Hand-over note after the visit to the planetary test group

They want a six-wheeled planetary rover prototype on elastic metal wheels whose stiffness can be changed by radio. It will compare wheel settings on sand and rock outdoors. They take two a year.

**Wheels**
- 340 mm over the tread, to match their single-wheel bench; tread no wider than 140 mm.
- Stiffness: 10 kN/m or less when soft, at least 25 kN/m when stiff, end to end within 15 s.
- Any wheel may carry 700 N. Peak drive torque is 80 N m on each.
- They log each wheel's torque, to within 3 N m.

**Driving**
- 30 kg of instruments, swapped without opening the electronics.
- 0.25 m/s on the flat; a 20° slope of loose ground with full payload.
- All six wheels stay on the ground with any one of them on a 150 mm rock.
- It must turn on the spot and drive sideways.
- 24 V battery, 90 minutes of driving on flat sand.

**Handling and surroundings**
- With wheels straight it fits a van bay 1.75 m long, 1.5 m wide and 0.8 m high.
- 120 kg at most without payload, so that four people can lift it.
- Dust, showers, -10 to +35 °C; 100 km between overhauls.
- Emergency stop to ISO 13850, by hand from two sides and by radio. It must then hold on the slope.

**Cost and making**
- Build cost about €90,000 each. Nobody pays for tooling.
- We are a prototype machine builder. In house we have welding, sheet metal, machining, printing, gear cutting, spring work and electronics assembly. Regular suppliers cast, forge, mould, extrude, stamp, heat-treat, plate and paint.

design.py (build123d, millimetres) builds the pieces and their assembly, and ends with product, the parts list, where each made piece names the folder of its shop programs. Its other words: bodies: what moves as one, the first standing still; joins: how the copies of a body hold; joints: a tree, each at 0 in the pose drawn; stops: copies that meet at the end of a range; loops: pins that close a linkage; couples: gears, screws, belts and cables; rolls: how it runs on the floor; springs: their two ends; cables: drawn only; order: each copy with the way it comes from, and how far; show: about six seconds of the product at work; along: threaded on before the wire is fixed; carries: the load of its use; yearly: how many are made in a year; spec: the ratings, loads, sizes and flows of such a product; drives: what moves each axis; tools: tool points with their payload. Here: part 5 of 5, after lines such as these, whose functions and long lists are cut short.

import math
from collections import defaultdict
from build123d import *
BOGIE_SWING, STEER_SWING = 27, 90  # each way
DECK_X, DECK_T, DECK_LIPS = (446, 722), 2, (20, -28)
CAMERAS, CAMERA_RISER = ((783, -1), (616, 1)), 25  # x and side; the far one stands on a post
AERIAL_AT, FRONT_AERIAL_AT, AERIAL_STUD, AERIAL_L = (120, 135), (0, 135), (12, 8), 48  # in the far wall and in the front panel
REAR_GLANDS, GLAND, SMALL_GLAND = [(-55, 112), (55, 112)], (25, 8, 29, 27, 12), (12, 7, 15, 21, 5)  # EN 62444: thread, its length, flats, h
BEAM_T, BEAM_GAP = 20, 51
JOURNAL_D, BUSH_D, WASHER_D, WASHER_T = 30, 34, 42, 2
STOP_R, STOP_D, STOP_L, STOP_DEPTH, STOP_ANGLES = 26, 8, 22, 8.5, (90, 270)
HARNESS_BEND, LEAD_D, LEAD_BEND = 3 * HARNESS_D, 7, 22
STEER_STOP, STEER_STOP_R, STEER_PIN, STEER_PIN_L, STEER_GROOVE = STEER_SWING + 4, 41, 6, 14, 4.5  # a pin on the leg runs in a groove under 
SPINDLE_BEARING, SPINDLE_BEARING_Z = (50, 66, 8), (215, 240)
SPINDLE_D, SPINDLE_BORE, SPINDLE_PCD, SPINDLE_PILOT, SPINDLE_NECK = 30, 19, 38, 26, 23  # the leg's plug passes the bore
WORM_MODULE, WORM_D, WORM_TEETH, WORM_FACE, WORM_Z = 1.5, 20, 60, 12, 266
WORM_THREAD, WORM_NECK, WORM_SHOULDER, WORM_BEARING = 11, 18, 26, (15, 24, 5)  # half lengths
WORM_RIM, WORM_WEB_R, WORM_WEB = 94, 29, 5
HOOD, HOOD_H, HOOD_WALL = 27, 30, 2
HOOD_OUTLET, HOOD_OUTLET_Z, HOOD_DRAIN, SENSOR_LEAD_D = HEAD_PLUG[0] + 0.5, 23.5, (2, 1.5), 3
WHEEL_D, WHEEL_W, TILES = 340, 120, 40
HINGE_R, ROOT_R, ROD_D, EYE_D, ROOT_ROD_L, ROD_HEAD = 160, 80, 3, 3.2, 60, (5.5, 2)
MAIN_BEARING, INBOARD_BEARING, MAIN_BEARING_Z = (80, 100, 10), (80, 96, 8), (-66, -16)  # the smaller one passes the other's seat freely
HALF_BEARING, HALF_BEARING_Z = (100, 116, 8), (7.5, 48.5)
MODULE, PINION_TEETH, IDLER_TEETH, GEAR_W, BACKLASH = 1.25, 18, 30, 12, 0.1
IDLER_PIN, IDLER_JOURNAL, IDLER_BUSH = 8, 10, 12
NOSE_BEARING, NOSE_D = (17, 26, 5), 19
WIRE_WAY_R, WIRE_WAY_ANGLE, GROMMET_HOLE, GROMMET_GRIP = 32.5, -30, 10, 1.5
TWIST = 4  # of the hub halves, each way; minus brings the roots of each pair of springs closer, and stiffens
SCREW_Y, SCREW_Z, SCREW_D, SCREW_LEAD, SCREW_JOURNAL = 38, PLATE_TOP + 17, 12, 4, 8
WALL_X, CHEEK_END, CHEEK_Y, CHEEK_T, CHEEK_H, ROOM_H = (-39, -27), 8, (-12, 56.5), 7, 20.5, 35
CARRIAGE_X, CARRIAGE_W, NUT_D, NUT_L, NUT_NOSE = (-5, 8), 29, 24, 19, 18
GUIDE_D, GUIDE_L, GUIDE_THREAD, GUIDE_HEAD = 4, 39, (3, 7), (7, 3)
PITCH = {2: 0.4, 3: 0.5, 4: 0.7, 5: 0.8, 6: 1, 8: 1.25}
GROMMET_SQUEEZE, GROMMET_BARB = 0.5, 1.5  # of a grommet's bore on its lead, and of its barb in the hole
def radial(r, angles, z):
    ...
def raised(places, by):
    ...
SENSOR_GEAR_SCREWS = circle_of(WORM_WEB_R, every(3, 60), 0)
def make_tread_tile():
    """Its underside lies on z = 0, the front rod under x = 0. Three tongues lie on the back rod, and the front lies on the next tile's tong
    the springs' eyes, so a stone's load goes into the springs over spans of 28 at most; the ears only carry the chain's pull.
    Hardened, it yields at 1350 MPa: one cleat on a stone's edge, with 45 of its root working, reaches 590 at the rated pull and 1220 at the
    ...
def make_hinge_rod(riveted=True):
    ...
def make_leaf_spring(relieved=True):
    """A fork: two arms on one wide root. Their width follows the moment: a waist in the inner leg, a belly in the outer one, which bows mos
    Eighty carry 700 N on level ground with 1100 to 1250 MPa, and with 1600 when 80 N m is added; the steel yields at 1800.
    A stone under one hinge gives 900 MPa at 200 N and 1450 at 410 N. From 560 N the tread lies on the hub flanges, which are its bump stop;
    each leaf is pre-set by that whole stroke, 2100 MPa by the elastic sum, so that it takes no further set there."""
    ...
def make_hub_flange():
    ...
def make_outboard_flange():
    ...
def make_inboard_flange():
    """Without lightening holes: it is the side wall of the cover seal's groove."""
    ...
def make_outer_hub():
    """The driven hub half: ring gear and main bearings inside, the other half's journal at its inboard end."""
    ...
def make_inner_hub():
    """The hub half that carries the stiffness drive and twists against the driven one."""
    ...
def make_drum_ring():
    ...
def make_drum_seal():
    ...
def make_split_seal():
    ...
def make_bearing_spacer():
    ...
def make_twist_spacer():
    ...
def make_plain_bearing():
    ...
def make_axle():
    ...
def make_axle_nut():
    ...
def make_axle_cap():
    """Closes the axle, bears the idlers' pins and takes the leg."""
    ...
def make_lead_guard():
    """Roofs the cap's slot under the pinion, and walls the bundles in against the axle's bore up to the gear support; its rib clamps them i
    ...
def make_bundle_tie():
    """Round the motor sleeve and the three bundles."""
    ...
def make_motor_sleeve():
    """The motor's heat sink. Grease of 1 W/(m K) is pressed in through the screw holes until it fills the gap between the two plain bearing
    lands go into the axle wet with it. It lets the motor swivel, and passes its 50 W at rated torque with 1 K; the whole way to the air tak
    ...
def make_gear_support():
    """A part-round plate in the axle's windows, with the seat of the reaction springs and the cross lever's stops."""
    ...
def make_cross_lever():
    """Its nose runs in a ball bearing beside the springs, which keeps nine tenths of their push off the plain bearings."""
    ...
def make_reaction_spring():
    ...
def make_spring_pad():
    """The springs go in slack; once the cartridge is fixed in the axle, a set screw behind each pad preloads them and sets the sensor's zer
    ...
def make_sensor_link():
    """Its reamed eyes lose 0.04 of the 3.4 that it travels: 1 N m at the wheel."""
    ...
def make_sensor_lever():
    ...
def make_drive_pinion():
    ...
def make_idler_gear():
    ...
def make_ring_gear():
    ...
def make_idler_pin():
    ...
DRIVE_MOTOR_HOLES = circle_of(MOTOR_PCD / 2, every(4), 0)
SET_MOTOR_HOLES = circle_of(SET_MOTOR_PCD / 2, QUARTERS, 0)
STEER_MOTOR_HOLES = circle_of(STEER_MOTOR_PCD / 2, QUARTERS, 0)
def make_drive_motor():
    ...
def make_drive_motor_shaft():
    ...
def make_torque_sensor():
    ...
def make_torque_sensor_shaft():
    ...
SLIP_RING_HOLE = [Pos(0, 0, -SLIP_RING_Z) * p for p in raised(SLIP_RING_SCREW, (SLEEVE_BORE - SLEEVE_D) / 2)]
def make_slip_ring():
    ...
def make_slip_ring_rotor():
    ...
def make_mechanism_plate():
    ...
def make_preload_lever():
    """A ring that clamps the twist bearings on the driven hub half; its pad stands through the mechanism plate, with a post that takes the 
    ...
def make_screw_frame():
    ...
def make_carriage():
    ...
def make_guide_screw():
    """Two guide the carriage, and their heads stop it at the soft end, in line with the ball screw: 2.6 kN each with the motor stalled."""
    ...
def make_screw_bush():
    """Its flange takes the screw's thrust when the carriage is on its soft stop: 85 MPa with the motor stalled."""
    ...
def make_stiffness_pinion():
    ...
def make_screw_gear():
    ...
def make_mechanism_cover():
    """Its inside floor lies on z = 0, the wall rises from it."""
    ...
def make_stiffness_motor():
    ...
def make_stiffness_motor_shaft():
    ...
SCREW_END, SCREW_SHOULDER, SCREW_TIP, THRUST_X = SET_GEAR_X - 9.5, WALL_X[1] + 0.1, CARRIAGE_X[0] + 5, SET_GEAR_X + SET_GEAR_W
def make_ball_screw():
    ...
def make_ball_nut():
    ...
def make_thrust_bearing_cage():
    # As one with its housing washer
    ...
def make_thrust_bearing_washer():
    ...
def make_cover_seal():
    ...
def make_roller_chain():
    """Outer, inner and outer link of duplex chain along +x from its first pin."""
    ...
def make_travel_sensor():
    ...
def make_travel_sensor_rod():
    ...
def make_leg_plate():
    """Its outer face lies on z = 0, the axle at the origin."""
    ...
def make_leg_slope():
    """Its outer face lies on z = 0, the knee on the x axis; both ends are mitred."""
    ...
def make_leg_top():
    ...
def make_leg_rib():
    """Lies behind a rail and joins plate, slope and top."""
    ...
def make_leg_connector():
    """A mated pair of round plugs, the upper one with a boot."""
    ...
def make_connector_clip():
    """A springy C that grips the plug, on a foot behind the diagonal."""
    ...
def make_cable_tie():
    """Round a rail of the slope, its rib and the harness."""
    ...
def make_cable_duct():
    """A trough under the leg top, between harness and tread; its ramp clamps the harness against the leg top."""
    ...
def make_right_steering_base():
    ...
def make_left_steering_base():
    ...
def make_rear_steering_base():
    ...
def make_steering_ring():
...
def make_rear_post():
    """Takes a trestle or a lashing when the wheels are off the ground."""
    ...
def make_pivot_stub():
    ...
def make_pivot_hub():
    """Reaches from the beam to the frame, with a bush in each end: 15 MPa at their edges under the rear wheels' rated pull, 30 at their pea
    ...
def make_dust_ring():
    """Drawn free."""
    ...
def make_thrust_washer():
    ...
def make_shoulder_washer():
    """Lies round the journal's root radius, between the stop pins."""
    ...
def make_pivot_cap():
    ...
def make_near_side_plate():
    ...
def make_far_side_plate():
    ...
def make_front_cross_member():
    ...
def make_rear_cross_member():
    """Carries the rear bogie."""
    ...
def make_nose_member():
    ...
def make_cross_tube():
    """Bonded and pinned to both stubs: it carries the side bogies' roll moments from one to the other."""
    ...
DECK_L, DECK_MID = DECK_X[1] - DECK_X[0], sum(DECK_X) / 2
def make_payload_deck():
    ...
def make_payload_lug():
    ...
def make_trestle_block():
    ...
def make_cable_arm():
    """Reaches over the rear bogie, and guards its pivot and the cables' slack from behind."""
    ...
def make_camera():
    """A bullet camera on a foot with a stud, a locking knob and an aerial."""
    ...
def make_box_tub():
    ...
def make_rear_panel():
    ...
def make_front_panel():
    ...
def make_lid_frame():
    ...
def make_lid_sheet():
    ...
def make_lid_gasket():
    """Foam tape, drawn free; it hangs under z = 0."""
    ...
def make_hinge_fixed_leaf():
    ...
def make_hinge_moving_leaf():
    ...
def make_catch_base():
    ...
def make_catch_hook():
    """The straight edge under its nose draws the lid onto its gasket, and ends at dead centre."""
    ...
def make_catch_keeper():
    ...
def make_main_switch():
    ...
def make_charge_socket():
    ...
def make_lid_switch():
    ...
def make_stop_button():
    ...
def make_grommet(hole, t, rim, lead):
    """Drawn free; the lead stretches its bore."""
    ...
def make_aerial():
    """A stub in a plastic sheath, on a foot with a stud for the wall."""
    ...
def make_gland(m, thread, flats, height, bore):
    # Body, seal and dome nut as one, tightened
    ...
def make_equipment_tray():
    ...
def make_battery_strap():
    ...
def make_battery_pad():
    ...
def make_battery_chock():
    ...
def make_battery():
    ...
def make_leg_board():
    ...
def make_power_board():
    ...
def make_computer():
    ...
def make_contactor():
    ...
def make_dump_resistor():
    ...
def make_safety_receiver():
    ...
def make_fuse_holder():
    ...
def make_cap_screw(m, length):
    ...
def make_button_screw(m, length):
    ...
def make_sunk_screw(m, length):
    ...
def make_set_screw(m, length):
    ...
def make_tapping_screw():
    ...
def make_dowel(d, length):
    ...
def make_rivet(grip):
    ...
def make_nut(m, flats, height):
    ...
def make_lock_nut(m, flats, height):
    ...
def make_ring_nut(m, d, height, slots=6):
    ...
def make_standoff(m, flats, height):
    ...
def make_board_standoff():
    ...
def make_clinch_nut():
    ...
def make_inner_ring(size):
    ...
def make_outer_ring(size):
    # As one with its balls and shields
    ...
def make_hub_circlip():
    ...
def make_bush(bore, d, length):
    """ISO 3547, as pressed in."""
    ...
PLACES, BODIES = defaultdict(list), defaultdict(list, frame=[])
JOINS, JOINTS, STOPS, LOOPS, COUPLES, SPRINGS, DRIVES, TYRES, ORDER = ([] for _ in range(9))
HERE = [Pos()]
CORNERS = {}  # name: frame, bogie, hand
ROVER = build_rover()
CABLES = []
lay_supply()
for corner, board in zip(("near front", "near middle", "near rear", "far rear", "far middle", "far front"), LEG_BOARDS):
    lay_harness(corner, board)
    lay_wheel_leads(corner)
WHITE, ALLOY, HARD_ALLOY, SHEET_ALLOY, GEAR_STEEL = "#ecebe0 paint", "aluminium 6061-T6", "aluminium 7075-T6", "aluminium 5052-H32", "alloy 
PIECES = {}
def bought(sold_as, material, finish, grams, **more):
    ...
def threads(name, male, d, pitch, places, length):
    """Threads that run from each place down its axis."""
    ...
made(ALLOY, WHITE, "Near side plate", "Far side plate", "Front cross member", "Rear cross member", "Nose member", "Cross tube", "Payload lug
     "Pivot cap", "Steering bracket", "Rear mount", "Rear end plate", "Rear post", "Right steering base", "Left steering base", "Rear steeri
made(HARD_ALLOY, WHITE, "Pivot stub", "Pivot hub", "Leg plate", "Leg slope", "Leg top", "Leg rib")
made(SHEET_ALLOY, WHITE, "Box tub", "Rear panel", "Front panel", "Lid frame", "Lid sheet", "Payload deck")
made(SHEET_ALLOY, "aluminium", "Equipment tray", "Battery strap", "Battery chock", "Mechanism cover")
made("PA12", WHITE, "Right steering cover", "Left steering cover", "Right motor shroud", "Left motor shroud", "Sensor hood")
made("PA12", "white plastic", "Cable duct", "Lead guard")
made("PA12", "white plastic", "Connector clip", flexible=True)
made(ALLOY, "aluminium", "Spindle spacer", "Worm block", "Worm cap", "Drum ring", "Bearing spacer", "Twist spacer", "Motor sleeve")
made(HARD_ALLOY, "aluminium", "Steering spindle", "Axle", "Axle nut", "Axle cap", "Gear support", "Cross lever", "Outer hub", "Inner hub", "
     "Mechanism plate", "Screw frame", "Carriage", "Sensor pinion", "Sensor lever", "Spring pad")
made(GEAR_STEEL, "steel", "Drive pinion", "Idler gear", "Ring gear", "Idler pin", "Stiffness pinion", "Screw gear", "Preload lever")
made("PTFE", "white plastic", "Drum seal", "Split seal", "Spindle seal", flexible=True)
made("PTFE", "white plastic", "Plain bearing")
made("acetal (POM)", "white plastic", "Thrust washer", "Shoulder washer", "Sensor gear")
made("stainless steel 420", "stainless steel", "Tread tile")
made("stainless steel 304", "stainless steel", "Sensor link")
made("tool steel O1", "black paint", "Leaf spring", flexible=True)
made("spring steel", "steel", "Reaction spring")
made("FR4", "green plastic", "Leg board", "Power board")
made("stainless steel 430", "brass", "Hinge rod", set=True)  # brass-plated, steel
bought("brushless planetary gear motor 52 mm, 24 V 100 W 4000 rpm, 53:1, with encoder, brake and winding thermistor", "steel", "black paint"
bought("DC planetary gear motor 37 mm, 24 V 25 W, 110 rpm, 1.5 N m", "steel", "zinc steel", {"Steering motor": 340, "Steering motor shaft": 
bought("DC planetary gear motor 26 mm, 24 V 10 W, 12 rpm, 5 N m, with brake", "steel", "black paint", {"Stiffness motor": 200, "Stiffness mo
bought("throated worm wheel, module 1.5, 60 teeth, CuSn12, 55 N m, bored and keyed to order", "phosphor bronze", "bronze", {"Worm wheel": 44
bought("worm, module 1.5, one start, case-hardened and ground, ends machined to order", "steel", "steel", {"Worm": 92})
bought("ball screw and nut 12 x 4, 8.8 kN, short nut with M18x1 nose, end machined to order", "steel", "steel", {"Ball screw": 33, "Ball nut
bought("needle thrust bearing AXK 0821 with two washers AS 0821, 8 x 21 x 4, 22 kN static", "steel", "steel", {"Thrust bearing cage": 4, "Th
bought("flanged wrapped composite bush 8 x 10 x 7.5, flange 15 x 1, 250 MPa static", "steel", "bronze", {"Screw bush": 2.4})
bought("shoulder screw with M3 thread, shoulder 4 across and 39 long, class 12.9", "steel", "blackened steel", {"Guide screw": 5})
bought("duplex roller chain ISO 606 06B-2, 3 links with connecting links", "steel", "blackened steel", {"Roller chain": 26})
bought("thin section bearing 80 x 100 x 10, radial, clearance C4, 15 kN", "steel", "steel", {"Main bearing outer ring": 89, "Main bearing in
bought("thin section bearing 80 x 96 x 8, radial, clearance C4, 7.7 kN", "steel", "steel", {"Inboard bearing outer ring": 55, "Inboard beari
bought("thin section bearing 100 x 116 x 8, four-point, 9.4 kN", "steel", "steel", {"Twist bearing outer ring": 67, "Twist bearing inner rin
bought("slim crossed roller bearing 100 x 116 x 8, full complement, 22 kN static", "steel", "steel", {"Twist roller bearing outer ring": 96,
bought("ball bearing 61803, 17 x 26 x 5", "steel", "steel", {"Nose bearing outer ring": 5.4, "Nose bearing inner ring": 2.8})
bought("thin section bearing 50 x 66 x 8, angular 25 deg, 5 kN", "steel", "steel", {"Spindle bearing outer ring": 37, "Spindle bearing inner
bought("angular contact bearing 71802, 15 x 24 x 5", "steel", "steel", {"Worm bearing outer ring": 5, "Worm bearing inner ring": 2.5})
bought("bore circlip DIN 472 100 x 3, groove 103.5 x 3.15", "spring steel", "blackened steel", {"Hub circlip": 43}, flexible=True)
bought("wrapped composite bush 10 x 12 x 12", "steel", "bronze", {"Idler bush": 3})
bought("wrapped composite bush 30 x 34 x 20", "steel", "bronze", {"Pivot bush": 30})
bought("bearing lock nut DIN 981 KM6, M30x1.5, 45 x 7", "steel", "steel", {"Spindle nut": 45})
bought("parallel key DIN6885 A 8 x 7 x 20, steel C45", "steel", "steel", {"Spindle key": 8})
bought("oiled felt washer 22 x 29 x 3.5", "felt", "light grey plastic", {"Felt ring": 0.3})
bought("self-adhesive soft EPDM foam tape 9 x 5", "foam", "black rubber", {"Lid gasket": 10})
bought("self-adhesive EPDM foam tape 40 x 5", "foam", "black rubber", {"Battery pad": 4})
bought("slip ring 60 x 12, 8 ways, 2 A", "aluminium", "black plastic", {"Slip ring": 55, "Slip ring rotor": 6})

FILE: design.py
bought("rotary potentiometer 13 mm, 10 kOhm, M6 bush", "brass", "blue plastic", {"Torque sensor": 5, "Torque sensor shaft": 1.5})
bought("3-turn potentiometer 22 mm, 10 kOhm, M10 bush with panel and shaft seals, IP67", "brass", "blue plastic", {"Angle sensor": 17, "Angle sensor shaft": 5})
bought("slotted round panel nut M10x0.75, 14 wide, 2.5 thick", "brass", "nickel", {"Angle sensor nut": 1.5})
bought("linear potentiometer, 10 mm travel, 5 kOhm", "PBT-GF30", "black plastic", {"Travel sensor": 3, "Travel sensor rod": 0.6})
bought("hex standoff M3 x 35, male-female", "aluminium", "aluminium", {"Cover standoff": 2.5})
bought("hex standoff M6 x 25, male-female", "aluminium", "black paint", {"Camera post": 5.5})
bought("circular cable connector pair, 19 poles, 5.5 A, keyed, IP67", "brass", "nickel", {"Leg connector": 60})
bought("P-clip 11 mm", "PA6", "white plastic", {"Harness clip": 0.7}, flexible=True)
bought("cable tie 4.8 x 200", "PA6", "black plastic", {"Cable tie": 1}, flexible=True)
bought("cable tie 4.8 x 250, heat-stabilised", "PA6", "black plastic", {"Bundle tie": 1.3}, flexible=True)
bought("in-line M5 connector pair, 3 poles, 3 A, keyed, IP67", "TPU", "white plastic", {"Head plug": 3})
bought("self-adhesive felt ring 61 x 66 x 3", "felt", "light grey plastic", {"Dust ring": 0.4})
bought("LiFePO4 battery 25.6 V 20 Ah, 100 A, with protection board and thermistor", "ABS", "black plastic", {"Battery": 5000})
bought("DC contactor 24 V coil, 100 A", "PBT-GF30", "black plastic", {"Contactor": 190})
bought("MIDI fuse 100 A 32 V in holder", "PA6", "black plastic", {"Main fuse": 45})
bought("blade fuse 15 A 32 V in holder, with blocking diode", "PA6", "black plastic", {"Charge fuse": 40})
bought("aluminium-housed resistor 4.7 Ohm 100 W", "aluminium", "aluminium", {"Dump resistor": 55})
bought("safety radio receiver 2.4 GHz, 24 V 0.1 A, safe relay contacts 4 A that open 0.5 s after loss of signal, performance level c or better, SMA socket, with hand-held stop transmitter", "ABS", "black plastic", {"Safety receiver": 120})
bought("rocker switch 24 V 16 A, snap-in 28 x 22, with panel seal, IP65", "PA6", "light grey plastic", {"Main switch": 25})
bought("charge socket 2 poles 30 A, keyed, snap-in, potted, with panel seal", "PA6", "black plastic", {"Charge socket": 9})
bought("lit rocker switch 24 V 6 A, snap-in, with panel seal, IP65", "PC", "green plastic", {"Lid switch": 14})
bought("emergency stop button 22 mm, 40 mm head, twist release, 2 NC", "PA6", "red plastic", {"Stop button": 65})
bought("slotted panel nut M22x1.5, 29 wide, 6 thick", "PA6", "black plastic", {"Stop button nut": 2})
bought("single-board computer 5 V 10 W, with diversity radio on two SMA sockets, RS-485 and tilt sensor", "FR4", "green plastic", {"Computer": 75})
bought("wireless bullet camera 5 V 2 W, with M6 foot", "aluminium", "black paint", {"Camera": 45})
bought("rubber grommet for a 10 mm hole, 10 x 6.5, 1.5 mm panel", "rubber EPDM", "black rubber", {"Grommet": 0.6}, flexible=True)
bought("sealing grommet for a 7 mm hole, 7 x 2.5, 2 mm panel, IP67", "silicone", "white plastic", {"Hood grommet": 0.3}, flexible=True)
bought("stub aerial 2.4 GHz, IP67, with M12x1.5 stud, panel seal, nut, and coaxial lead with SMA plug", "ABS", "black plastic", {"Aerial": 14, "Aerial nut": 1})
bought("nylon cable gland M25x1.5 with lock nut, for 9 to 17 mm", "PA6", "white plastic", {"Harness gland": 17, "Harness gland nut": 3})
bought("nylon cable gland M12x1.5 with lock nut, for 3.5 to 7 mm", "PA6", "white plastic", {"Camera gland": 4, "Camera gland nut": 1})
bought("torque hinge 50 mm, 3 N m", "zinc", WHITE, {"Hinge fixed leaf": 19, "Hinge moving leaf": 11})
bought("swing hook catch with friction pivot, M4 stud", "stainless steel 304", "stainless steel", {"Catch base": 7, "Catch hook": 3})
bought("self-clinching keeper stud 3 mm", "stainless steel 304", "stainless steel", {"Catch keeper": 0.6})

STANDARDS = {"Cap screw": "ISO4762", "Button screw": "ISO7380", "Sunk screw": "ISO10642", "Set screw": "ISO4026", "Dowel": "ISO2338", "Rivet": "RIVET", "Nut": "ISO4032", "Lock nut": "ISO7040"}
PIECES.update({name: {"bought": name.replace(kind, norm)} for name in PLACES for kind, norm in STANDARDS.items() if name.startswith(kind)})
PIECES.update({
    "Axle screw": {"bought": "ISO4762 M5x20", "finish": "blackened steel"},
    "Pivot screw": {"bought": "ISO4762 M6x20", "finish": "blackened steel"},
    "Root rod": {"bought": "ISO2338 3x60"},
    "Cover seal": {"bought": "ORING 137x3"},
    "Tapping screw": {"bought": "TAPPING 2.9x9.5"},
    "Board standoff": {"bought": "STANDOFF M3x8"},
    "Clinch nut": {"bought": "CLINCH M4"},
})
HARD_DOWELS = ((3, 10), (3, 16), (4, 12), (4, 16), (5, 16), (6, 14), (6, 24), (6, 32))
for pin, d, length in [*[(f"Dowel {d}x{length}", d, length) for d, length in HARD_DOWELS], ("Stop pin", STOP_D, STOP_L)]:
    bought(f"hardened dowel pin {d} m6 x {length}, steel, ISO 8734", "steel", "steel", {pin: round(0.0061 * d * d * length, 1)})

threads("Drive motor", False, 4, PITCH[4], DRIVE_MOTOR_HOLES, 8)
threads("Steering motor", False, 3, PITCH[3], STEER_MOTOR_HOLES, 8)
threads("Stiffness motor", False, 3, PITCH[3], SET_MOTOR_HOLES, 8)
threads("Slip ring", False, 3, PITCH[3], SLIP_RING_HOLE, 5)
threads("Worm wheel", False, 4, PITCH[4], raised(SENSOR_GEAR_SCREWS, WORM_FACE / 2), WORM_WEB)
threads("Worm", False, 4, PITCH[4], radial(8.8, [0], WORM_SET_Z), 4.8)
threads("Ball screw", True, SCREW_JOURNAL, PITCH[8], [Pos(0, 0, SCREW_END + 12)], 12)
threads("Guide screw", True, GUIDE_THREAD[0], PITCH[3], HERE, GUIDE_THREAD[1])
threads("Ball nut", True, NUT_NOSE, 1, [Pos(0, 0, CARRIAGE_X[0] + 6)], 6)
threads("Spindle nut", False, SPINDLE_D, 1.5, [Pos(0, 0, SPINDLE_NUT[1])], SPINDLE_NUT[1])
threads("Torque sensor", True, 6, 0.75, [Pos(0, 0, 8)], 8)
threads("Angle sensor", True, 10, 0.75, [Pos(0, 0, 7)], 7)
threads("Angle sensor nut", False, 10, 0.75, [Pos(0, 0, 2.5)], 2.5)
threads("Travel sensor rod", True, 2, PITCH[2], [Pos(0, 0, CARRIAGE_X[1])], 4)
for post, m, height in (("Cover standoff", 3, ROOM_H), ("Camera post", 6, CAMERA_RISER)):
    threads(post, True, m, PITCH[m], HERE, 1.5 * m)
    threads(post, False, m, PITCH[m], [Pos(0, 0, height)], 2 * m)
for gland, (m, length, *_), nut in (("Harness gland", GLAND, 6), ("Camera gland", SMALL_GLAND, 5), ("Aerial", AERIAL_STUD, 4)):
    threads(gland, True, m, 1.5, HERE, length)
    threads(f"{gland} nut", False, m, 1.5, [Pos(0, 0, nut)], nut)
threads("Stop button", True, 22, 1.5, HERE, 13)
threads("Stop button nut", False, 22, 1.5, [Pos(0, 0, 6)], 6)
threads("Camera", True, 6, PITCH[6], HERE, 10)
threads("Catch base", True, 4, PITCH[4], HERE, 7)


ON_THE_MOUND = ("near middle wheel", "far middle wheel", "near rear wheel")


def driving(distance):
    turn = math.degrees(2 * distance / WHEEL_D)
    return {"roll": distance, **{wheel: round(turn if wheel.startswith("near") else -turn) for wheel in ON_THE_MOUND}}


def placed(name, piece):
    return [at * piece for at in PLACES[name]]


if __name__ == "__main__":
    assembly = Compound(children=[
        *placed("Near side plate", make_near_side_plate()),  # Near side plate
        *placed("Far side plate", make_far_side_plate()),  # Far side plate
        *placed("Front cross member", make_front_cross_member()),  # Front cross member
        *placed("Rear cross member", make_rear_cross_member()),  # Rear cross member
        *placed("Nose member", make_nose_member()),  # Nose member
        *placed("Cross tube", make_cross_tube()),  # Cross tube
        *placed("Payload lug", make_payload_lug()),  # Payload lug
        *placed("Trestle block", make_trestle_block()),  # Trestle block
        *placed("Cable arm", make_cable_arm()),  # Cable arm
        *placed("Side bogie", make_side_bogie()),  # Side bogie
        *placed("Rear bogie", make_rear_bogie()),  # Rear bogie
        *placed("Pivot cap", make_pivot_cap()),  # Pivot cap
        *placed("Steering bracket", make_steering_bracket()),  # Steering bracket
        *placed("Rear mount", make_rear_mount()),  # Rear mount
        *placed("Rear end plate", make_rear_end_plate()),  # Rear end plate
        *placed("Rear post", make_rear_post()),  # Rear post
        *placed("Right steering base", make_right_steering_base()),  # Right steering base
        *placed("Left steering base", make_left_steering_base()),  # Left steering base
        *placed("Rear steering base", make_rear_steering_base()),  # Rear steering base
        *placed("Steering ring", make_steering_ring()),  # Steering ring
        *placed("Pivot stub", make_pivot_stub()),  # Pivot stub
        *placed("Pivot hub", make_pivot_hub()),  # Pivot hub
        *placed("Leg plate", make_leg_plate()),  # Leg plate
        *placed("Leg slope", make_leg_slope()),  # Leg slope
        *placed("Leg top", make_leg_top()),  # Leg top
        *placed("Leg rib", make_leg_rib()),  # Leg rib
        *placed("Box tub", make_box_tub()),  # Box tub
        *placed("Rear panel", make_rear_panel()),  # Rear panel
        *placed("Front panel", make_front_panel()),  # Front panel
        *placed("Lid frame", make_lid_frame()),  # Lid frame
        *placed("Lid sheet", make_lid_sheet()),  # Lid sheet

        *placed("Payload deck", make_payload_deck()),  # Payload deck
        *placed("Equipment tray", make_equipment_tray()),  # Equipment tray
        *placed("Battery strap", make_battery_strap()),  # Battery strap
        *placed("Battery chock", make_battery_chock()),  # Battery chock
        *placed("Mechanism cover", make_mechanism_cover()),  # Mechanism cover
        *placed("Right steering cover", make_right_steering_cover()),  # Right steering cover
        *placed("Left steering cover", make_left_steering_cover()),  # Left steering cover
        *placed("Right motor shroud", make_right_motor_shroud()),  # Right motor shroud
        *placed("Left motor shroud", make_left_motor_shroud()),  # Left motor shroud
        *placed("Sensor hood", make_sensor_hood()),  # Sensor hood
        *placed("Spindle spacer", make_spindle_spacer()),  # Spindle spacer
        *placed("Worm block", make_worm_block()),  # Worm block
        *placed("Worm cap", make_worm_cap()),  # Worm cap
        *placed("Drum ring", make_drum_ring()),  # Drum ring
        *placed("Bearing spacer", make_bearing_spacer()),  # Bearing spacer
        *placed("Twist spacer", make_twist_spacer()),  # Twist spacer
        *placed("Motor sleeve", make_motor_sleeve()),  # Motor sleeve
        *placed("Steering spindle", make_steering_spindle()),  # Steering spindle
        *placed("Axle", make_axle()),  # Axle
        *placed("Axle nut", make_axle_nut()),  # Axle nut
        *placed("Axle cap", make_axle_cap()),  # Axle cap
        *placed("Gear support", make_gear_support()),  # Gear support
        *placed("Cross lever", make_cross_lever()),  # Cross lever
        *placed("Outer hub", make_outer_hub()),  # Outer hub
        *placed("Inner hub", make_inner_hub()),  # Inner hub
        *placed("Hub flange", make_hub_flange()),  # Hub flange
        *placed("Outboard flange", make_outboard_flange()),  # Outboard flange
        *placed("Inboard flange", make_inboard_flange()),  # Inboard flange
        *placed("Mechanism plate", make_mechanism_plate()),  # Mechanism plate
        *placed("Screw frame", make_screw_frame()),  # Screw frame
        *placed("Carriage", make_carriage()),  # Carriage
        *placed("Sensor pinion", make_sensor_pinion()),  # Sensor pinion
        *placed("Sensor gear", make_sensor_gear()),  # Sensor gear
        *placed("Sensor lever", make_sensor_lever()),  # Sensor lever
        *placed("Worm", make_worm()),  # Worm
        *placed("Drive pinion", make_drive_pinion()),  # Drive pinion
        *placed("Idler gear", make_idler_gear()),  # Idler gear
        *placed("Ring gear", make_ring_gear()),  # Ring gear
        *placed("Idler pin", make_idler_pin()),  # Idler pin
        *placed("Stiffness pinion", make_stiffness_pinion()),  # Stiffness pinion
        *placed("Screw gear", make_screw_gear()),  # Screw gear
        *placed("Preload lever", make_preload_lever()),  # Preload lever
        *placed("Worm wheel", make_worm_wheel()),  # Worm wheel
        *placed("Drum seal", make_drum_seal()),  # Drum seal
        *placed("Split seal", make_split_seal()),  # Split seal
        *placed("Spindle seal", make_spindle_seal()),  # Spindle seal
        *placed("Plain bearing", make_plain_bearing()),  # Plain bearing
        *placed("Thrust washer", make_thrust_washer()),  # Thrust washer
        *placed("Shoulder washer", make_shoulder_washer()),  # Shoulder washer
        *placed("Tread tile", make_tread_tile()),  # Tread tile
        *placed("Sensor link", make_sensor_link()),  # Sensor link
        *placed("Leaf spring", make_leaf_spring()),  # Leaf spring
        *placed("Reaction spring", make_reaction_spring()),  # Reaction spring
        *placed("Spring pad", make_spring_pad()),  # Spring pad
        *placed("Leg board", make_leg_board()),  # Leg board
        *placed("Power board", make_power_board()),  # Power board
        *placed("Hinge rod", make_hinge_rod()),  # Hinge rod
        *placed("Drive motor", make_drive_motor()),  # Drive motor
        *placed("Drive motor shaft", make_drive_motor_shaft()),  # Drive motor shaft
        *placed("Steering motor", make_steering_motor()),  # Steering motor
        *placed("Steering motor shaft", make_steering_motor_shaft()),  # Steering motor shaft
        *placed("Stiffness motor", make_stiffness_motor()),  # Stiffness motor
        *placed("Stiffness motor shaft", make_stiffness_motor_shaft()),  # Stiffness motor shaft
        *placed("Ball screw", make_ball_screw()),  # Ball screw
        *placed("Ball nut", make_ball_nut()),  # Ball nut
        *placed("Thrust bearing cage", make_thrust_bearing_cage()),  # Thrust bearing cage
        *placed("Thrust bearing washer", make_thrust_bearing_washer()),  # Thrust bearing washer
        *placed("Screw bush", make_screw_bush()),  # Screw bush
        *placed("Guide screw", make_guide_screw()),  # Guide screw
        *placed("Roller chain", make_roller_chain()),  # Roller chain
        *placed("Main bearing outer ring", make_outer_ring(MAIN_BEARING)),  # Main bearing outer ring
        *placed("Main bearing inner ring", make_inner_ring(MAIN_BEARING)),  # Main bearing inner ring
        *placed("Inboard bearing outer ring", make_outer_ring(INBOARD_BEARING)),  # Inboard bearing outer ring
        *placed("Inboard bearing inner ring", make_inner_ring(INBOARD_BEARING)),  # Inboard bearing inner ring
        *placed("Twist bearing outer ring", make_outer_ring(HALF_BEARING)),  # Twist bearing outer ring
        *placed("Twist bearing inner ring", make_inner_ring(HALF_BEARING)),  # Twist bearing inner ring
        *placed("Twist roller bearing outer ring", make_outer_ring(HALF_BEARING)),  # Twist roller bearing outer ring
        *placed("Twist roller bearing inner ring", make_inner_ring(HALF_BEARING)),  # Twist roller bearing inner ring
        *placed("Nose bearing outer ring", make_outer_ring(NOSE_BEARING)),  # Nose bearing outer ring
        *placed("Nose bearing inner ring", make_inner_ring(NOSE_BEARING)),  # Nose bearing inner ring
        *placed("Spindle bearing outer ring", make_outer_ring(SPINDLE_BEARING)),  # Spindle bearing outer ring
        *placed("Spindle bearing inner ring", make_inner_ring(SPINDLE_BEARING)),  # Spindle bearing inner ring
        *placed("Worm bearing outer ring", make_outer_ring(WORM_BEARING)),  # Worm bearing outer ring
        *placed("Worm bearing inner ring", make_inner_ring(WORM_BEARING)),  # Worm bearing inner ring
        *placed("Hub circlip", make_hub_circlip()),  # Hub circlip
        *placed("Idler bush", make_bush(IDLER_JOURNAL, IDLER_BUSH, GEAR_W)),  # Idler bush
        *placed("Pivot bush", make_bush(JOURNAL_D, BUSH_D, BEAM_T)),  # Pivot bush
        *placed("Spindle nut", make_ring_nut(SPINDLE_D, *SPINDLE_NUT, 4)),  # Spindle nut
        *placed("Spindle key", make_spindle_key()),  # Spindle key
        *placed("Felt ring", make_felt_ring()),  # Felt ring
        *placed("Dust ring", make_dust_ring()),  # Dust ring
        *placed("Lid gasket", make_lid_gasket()),  # Lid gasket
        *placed("Battery pad", make_battery_pad()),  # Battery pad
        *placed("Slip ring", make_slip_ring()),  # Slip ring
        *placed("Slip ring rotor", make_slip_ring_rotor()),  # Slip ring rotor
        *placed("Torque sensor", make_torque_sensor()),  # Torque sensor
        *placed("Torque sensor shaft", make_torque_sensor_shaft()),  # Torque sensor shaft
        *placed("Angle sensor", make_angle_sensor()),  # Angle sensor
        *placed("Angle sensor shaft", make_angle_sensor_shaft()),  # Angle sensor shaft
        *placed("Angle sensor nut", make_ring_nut(10, 14, 2.5)),  # Angle sensor nut
        *placed("Travel sensor", make_travel_sensor()),  # Travel sensor
        *placed("Travel sensor rod", make_travel_sensor_rod()),  # Travel sensor rod
        *placed("Cover standoff", make_standoff(3, 5.5, ROOM_H)),  # Cover standoff
        *placed("Camera post", make_standoff(6, 10, CAMERA_RISER)),  # Camera post
        *placed("Leg connector", make_leg_connector()),  # Leg connector
        *placed("Connector clip", make_connector_clip()),  # Connector clip
        *placed("Cable duct", make_cable_duct()),  # Cable duct
        *placed("Cable tie", make_cable_tie()),  # Cable tie
        *placed("Harness clip", make_harness_clip()),  # Harness clip
        *placed("Head plug", make_head_plug()),  # Head plug
        *placed("Battery", make_battery()),  # Battery
        *placed("Contactor", make_contactor()),  # Contactor
        *placed("Main fuse", make_fuse_holder()),  # Main fuse
        *placed("Charge fuse", make_fuse_holder()),  # Charge fuse
        *placed("Dump resistor", make_dump_resistor()),  # Dump resistor
        *placed("Safety receiver", make_safety_receiver()),  # Safety receiver
        *placed("Main switch", make_main_switch()),  # Main switch
        *placed("Charge socket", make_charge_socket()),  # Charge socket
        *placed("Lid switch", make_lid_switch()),  # Lid switch
        *placed("Stop button", make_stop_button()),  # Stop button
        *placed("Stop button nut", make_ring_nut(22, 29, 6)),  # Stop button nut
        *placed("Computer", make_computer()),  # Computer
        *placed("Camera", make_camera()),  # Camera
        *placed("Aerial", make_aerial()),  # Aerial
        *placed("Aerial nut", make_nut(AERIAL_STUD[0], 17, 4)),  # Aerial nut
        *placed("Grommet", make_grommet(GROMMET_HOLE, GROMMET_GRIP, GROMMET_HOLE + 4, LEAD_D)),  # Grommet
        *placed("Hood grommet", make_grommet(HOOD_OUTLET, HOOD_WALL, HOOD_OUTLET + GROMMET_BARB, SENSOR_LEAD_D)),  # Hood grommet
        *placed("Lead guard", make_lead_guard()),  # Lead guard
        *placed("Bundle tie", make_bundle_tie()),  # Bundle tie
        *placed("Harness gland", make_gland(*GLAND)),  # Harness gland
        *placed("Harness gland nut", make_nut(GLAND[0], 32, 6)),  # Harness gland nut
        *placed("Camera gland", make_gland(*SMALL_GLAND)),  # Camera gland
        *placed("Camera gland nut", make_nut(12, 18, 5)),  # Camera gland nut
        *placed("Hinge fixed leaf", make_hinge_fixed_leaf()),  # Hinge fixed leaf
        *placed("Hinge moving leaf", make_hinge_moving_leaf()),  # Hinge moving leaf
        *placed("Catch base", make_catch_base()),  # Catch base
        *placed("Catch hook", make_catch_hook()),  # Catch hook
        *placed("Catch keeper", make_catch_keeper()),  # Catch keeper
        *placed("Axle screw", make_cap_screw(5, 20)),  # Axle screw
        *placed("Pivot screw", make_cap_screw(6, 20)),  # Pivot screw
        *placed("Root rod", make_dowel(ROD_D, ROOT_ROD_L)),  # Root rod
        *placed("Cover seal", make_cover_seal()),  # Cover seal
        *placed("Tapping screw", make_tapping_screw()),  # Tapping screw
        *placed("Board standoff", make_board_standoff()),  # Board standoff
        *placed("Clinch nut", make_clinch_nut()),  # Clinch nut
        *placed("Stop pin", make_dowel(STOP_D, STOP_L)),  # Stop pin
        *placed("Button screw M3x6", make_button_screw(3, 6)),  # Button screw M3x6
        *placed("Button screw M4x10", make_button_screw(4, 10)),  # Button screw M4x10
        *placed("Button screw M4x12", make_button_screw(4, 12)),  # Button screw M4x12
        *placed("Button screw M4x16", make_button_screw(4, 16)),  # Button screw M4x16
        *placed("Button screw M5x6", make_button_screw(5, 6)),  # Button screw M5x6
        *placed("Cap screw M2x12", make_cap_screw(2, 12)),  # Cap screw M2x12
        *placed("Cap screw M3x8", make_cap_screw(3, 8)),  # Cap screw M3x8
        *placed("Cap screw M3x12", make_cap_screw(3, 12)),  # Cap screw M3x12
        *placed("Cap screw M4x12", make_cap_screw(4, 12)),  # Cap screw M4x12
        *placed("Cap screw M4x16", make_cap_screw(4, 16)),  # Cap screw M4x16
        *placed("Cap screw M4x25", make_cap_screw(4, 25)),  # Cap screw M4x25
        *placed("Cap screw M5x20", make_cap_screw(5, 20)),  # Cap screw M5x20
        *placed("Cap screw M5x30", make_cap_screw(5, 30)),  # Cap screw M5x30
        *placed("Cap screw M6x20", make_cap_screw(6, 20)),  # Cap screw M6x20
        *placed("Cap screw M6x25", make_cap_screw(6, 25)),  # Cap screw M6x25
        *placed("Cap screw M6x35", make_cap_screw(6, 35)),  # Cap screw M6x35
        *placed("Cap screw M8x20", make_cap_screw(8, 20)),  # Cap screw M8x20
        *placed("Cap screw M8x40", make_cap_screw(8, 40)),  # Cap screw M8x40
        *placed("Dowel 2.5x8", make_dowel(2.5, 8)),  # Dowel 2.5x8
        *placed("Dowel 3x10", make_dowel(3, 10)),  # Dowel 3x10
        *placed("Dowel 3x16", make_dowel(3, 16)),  # Dowel 3x16
        *placed("Dowel 4x12", make_dowel(4, 12)),  # Dowel 4x12
        *placed("Dowel 4x16", make_dowel(4, 16)),  # Dowel 4x16
        *placed("Dowel 5x16", make_dowel(5, 16)),  # Dowel 5x16
        *placed("Dowel 6x14", make_dowel(STEER_PIN, STEER_PIN_L)),  # Dowel 6x14
        *placed("Dowel 6x24", make_dowel(6, 24)),  # Dowel 6x24
        *placed("Dowel 6x32", make_dowel(6, 32)),  # Dowel 6x32
        *placed("Lock nut M8", make_lock_nut(8, 13, 6.8)),  # Lock nut M8
        *placed("Nut M4", make_nut(4, 7, 3.2)),  # Nut M4
        *placed("Rivet 3x2.5", make_rivet(2.5)),  # Rivet 3x2.5
        *placed("Rivet 3x3", make_rivet(3)),  # Rivet 3x3
        *placed("Rivet 3x3.5", make_rivet(3.5)),  # Rivet 3x3.5
        *placed("Rivet 3x4", make_rivet(4)),  # Rivet 3x4
        *placed("Set screw M2x3", make_set_screw(2, 3)),  # Set screw M2x3
        *placed("Set screw M3x4", make_set_screw(3, 4)),  # Set screw M3x4
        *placed("Set screw M4x5", make_set_screw(4, 5)),  # Set screw M4x5
        *placed("Set screw M4x6", make_set_screw(4, 6)),  # Set screw M4x6
        *placed("Set screw M5x10", make_set_screw(5, 10)),  # Set screw M5x10
        *placed("Sunk screw M3x16", make_sunk_screw(3, 16)),  # Sunk screw M3x16
        *placed("Sunk screw M4x10", make_sunk_screw(4, 10)),  # Sunk screw M4x10
        *placed("Sunk screw M4x12", make_sunk_screw(4, 12)),  # Sunk screw M4x12
        *placed("Sunk screw M4x16", make_sunk_screw(4, 16)),  # Sunk screw M4x16
        *placed("Sunk screw M4x20", make_sunk_screw(4, 20)),  # Sunk screw M4x20
        *placed("Sunk screw M5x30", make_sunk_screw(5, 30)),  # Sunk screw M5x30
    ])

product = {
    "name": "Six-wheeled planetary rover prototype with elastic wheels",
    "yearly": 2,
    "pieces": PIECES,
    "bodies": dict(BODIES),
    "joins": JOINS,  # all screws and plain nuts in metal are set with medium threadlocker
    "joints": JOINTS,  # the bogies swing free, and the ground under their wheels holds them: "load"
    "stops": STOPS,
    "loops": LOOPS,
    "couples": COUPLES,
    "springs": SPRINGS,
    "drives": DRIVES,
    "rolls": {"along": [1, 0, 0], "wheels": [tyre for tyre in TYRES if tyre[0] not in ON_THE_MOUND]},
    "tools": [{"on": "Payload deck-1", "at": ROVER.point(DECK_MID, 0, DECK_T), "payload_kg": 30}],
    "carries": [{"on": ["Payload deck-1"], "newtons": 300}],
    # Rails. Battery, 25.6 V (29.2 when full) 100 A, charged from its socket through a diode and a 15 A fuse; 100 A fuse and 16 mm2 to the power board, then
    #   motor rail, 75 A at most, through the contactor, which closes once a resistor has precharged it: six 15 A fuses, one red feed to each leg board;
    #     above 30.5 V the power board turns what the motors give back into heat in the dump resistor;
    #   logic rail 1.1 A through a 5 A fuse, main switch and lid switch: bus cable to the leg boards (5 V 1 A on each), 5 V 2 A each for computer and cameras, 24 V 0.1 A for the safety receiver;
    #   safe rail 2.4 A from the logic rail through both stop buttons and the safety receiver's contacts, all in series (grey leads), and a relay that holds itself: contactor coil, and by the bus cable all twelve brakes.
    # A stop button, the safety receiver, or the loss of the computer's RUN drops the relay: the contactor opens and the brakes close, whatever the motors feed back.
    #   Computer and leg boards read the safe rail; it stays off when the button is released or the receiver closes again, until the operator has the computer drop RUN and raise it again.
    # Commands come by radio: a coaxial lead runs from the computer to each of two aerials outside the box. The remote stop has its own: the third aerial leads to the safety receiver.
    # Each leg board, by its white harness: drive motor 5 A on three half bridges, chopped at 10 A; its encoder on three inputs; each brake on a transistor, behind a 0.5 A fuse;
    #   steering motor 1.2 A and stiffness motor 0.5 A on a bridge chip each, limited to 1.8 and 0.53 A; torque, angle and travel sensors and thermistor on analogue inputs.
    #   The travel sensor is absolute, so the stiffness drive never homes on a stop.
    # The harness is made up with its gland on it: the leg's plug passes the spindle, and its three small board plugs pass the panel and the gland's nut in turn.
    #   Each phase takes two poles of each plug. Steering motor and angle sensor plug in on the head's cover.
    # The black lead goes on into the axle; stiffness motor and travel sensor lie behind the slip ring. The boards are lacquered against damp.
    "cables": CABLES,
    "order": ORDER,
    "show": [
        {"move": {**driving(450), "near bogie": -22, "far bogie": -8, "rear bogie": 14}, "seconds": 2},
        {"move": {**driving(900), "near bogie": -5, "far bogie": -4, "rear bogie": 2, **{f"{c} stiffness": -TWIST for c in CORNERS}}, "seconds": 2},
        {"move": {f"{c} steer": STEER_SWING * hand for c, (_, _, hand) in CORNERS.items()}, "seconds": 1.5},
        {"move": {f"{c} steer": 0 for c in CORNERS}, "seconds": 1},
    ],
    "spec": {
        "grams": 95000,
        "volts": 24,
        "loads": [{"joint": "near front wheel", "newton_metres": 80}, {"joint": "near front stiffness", "newton_metres": 300}, {"on": "Axle-1", "newtons": 700, "way": [0, 0, 1]}],
    },
}
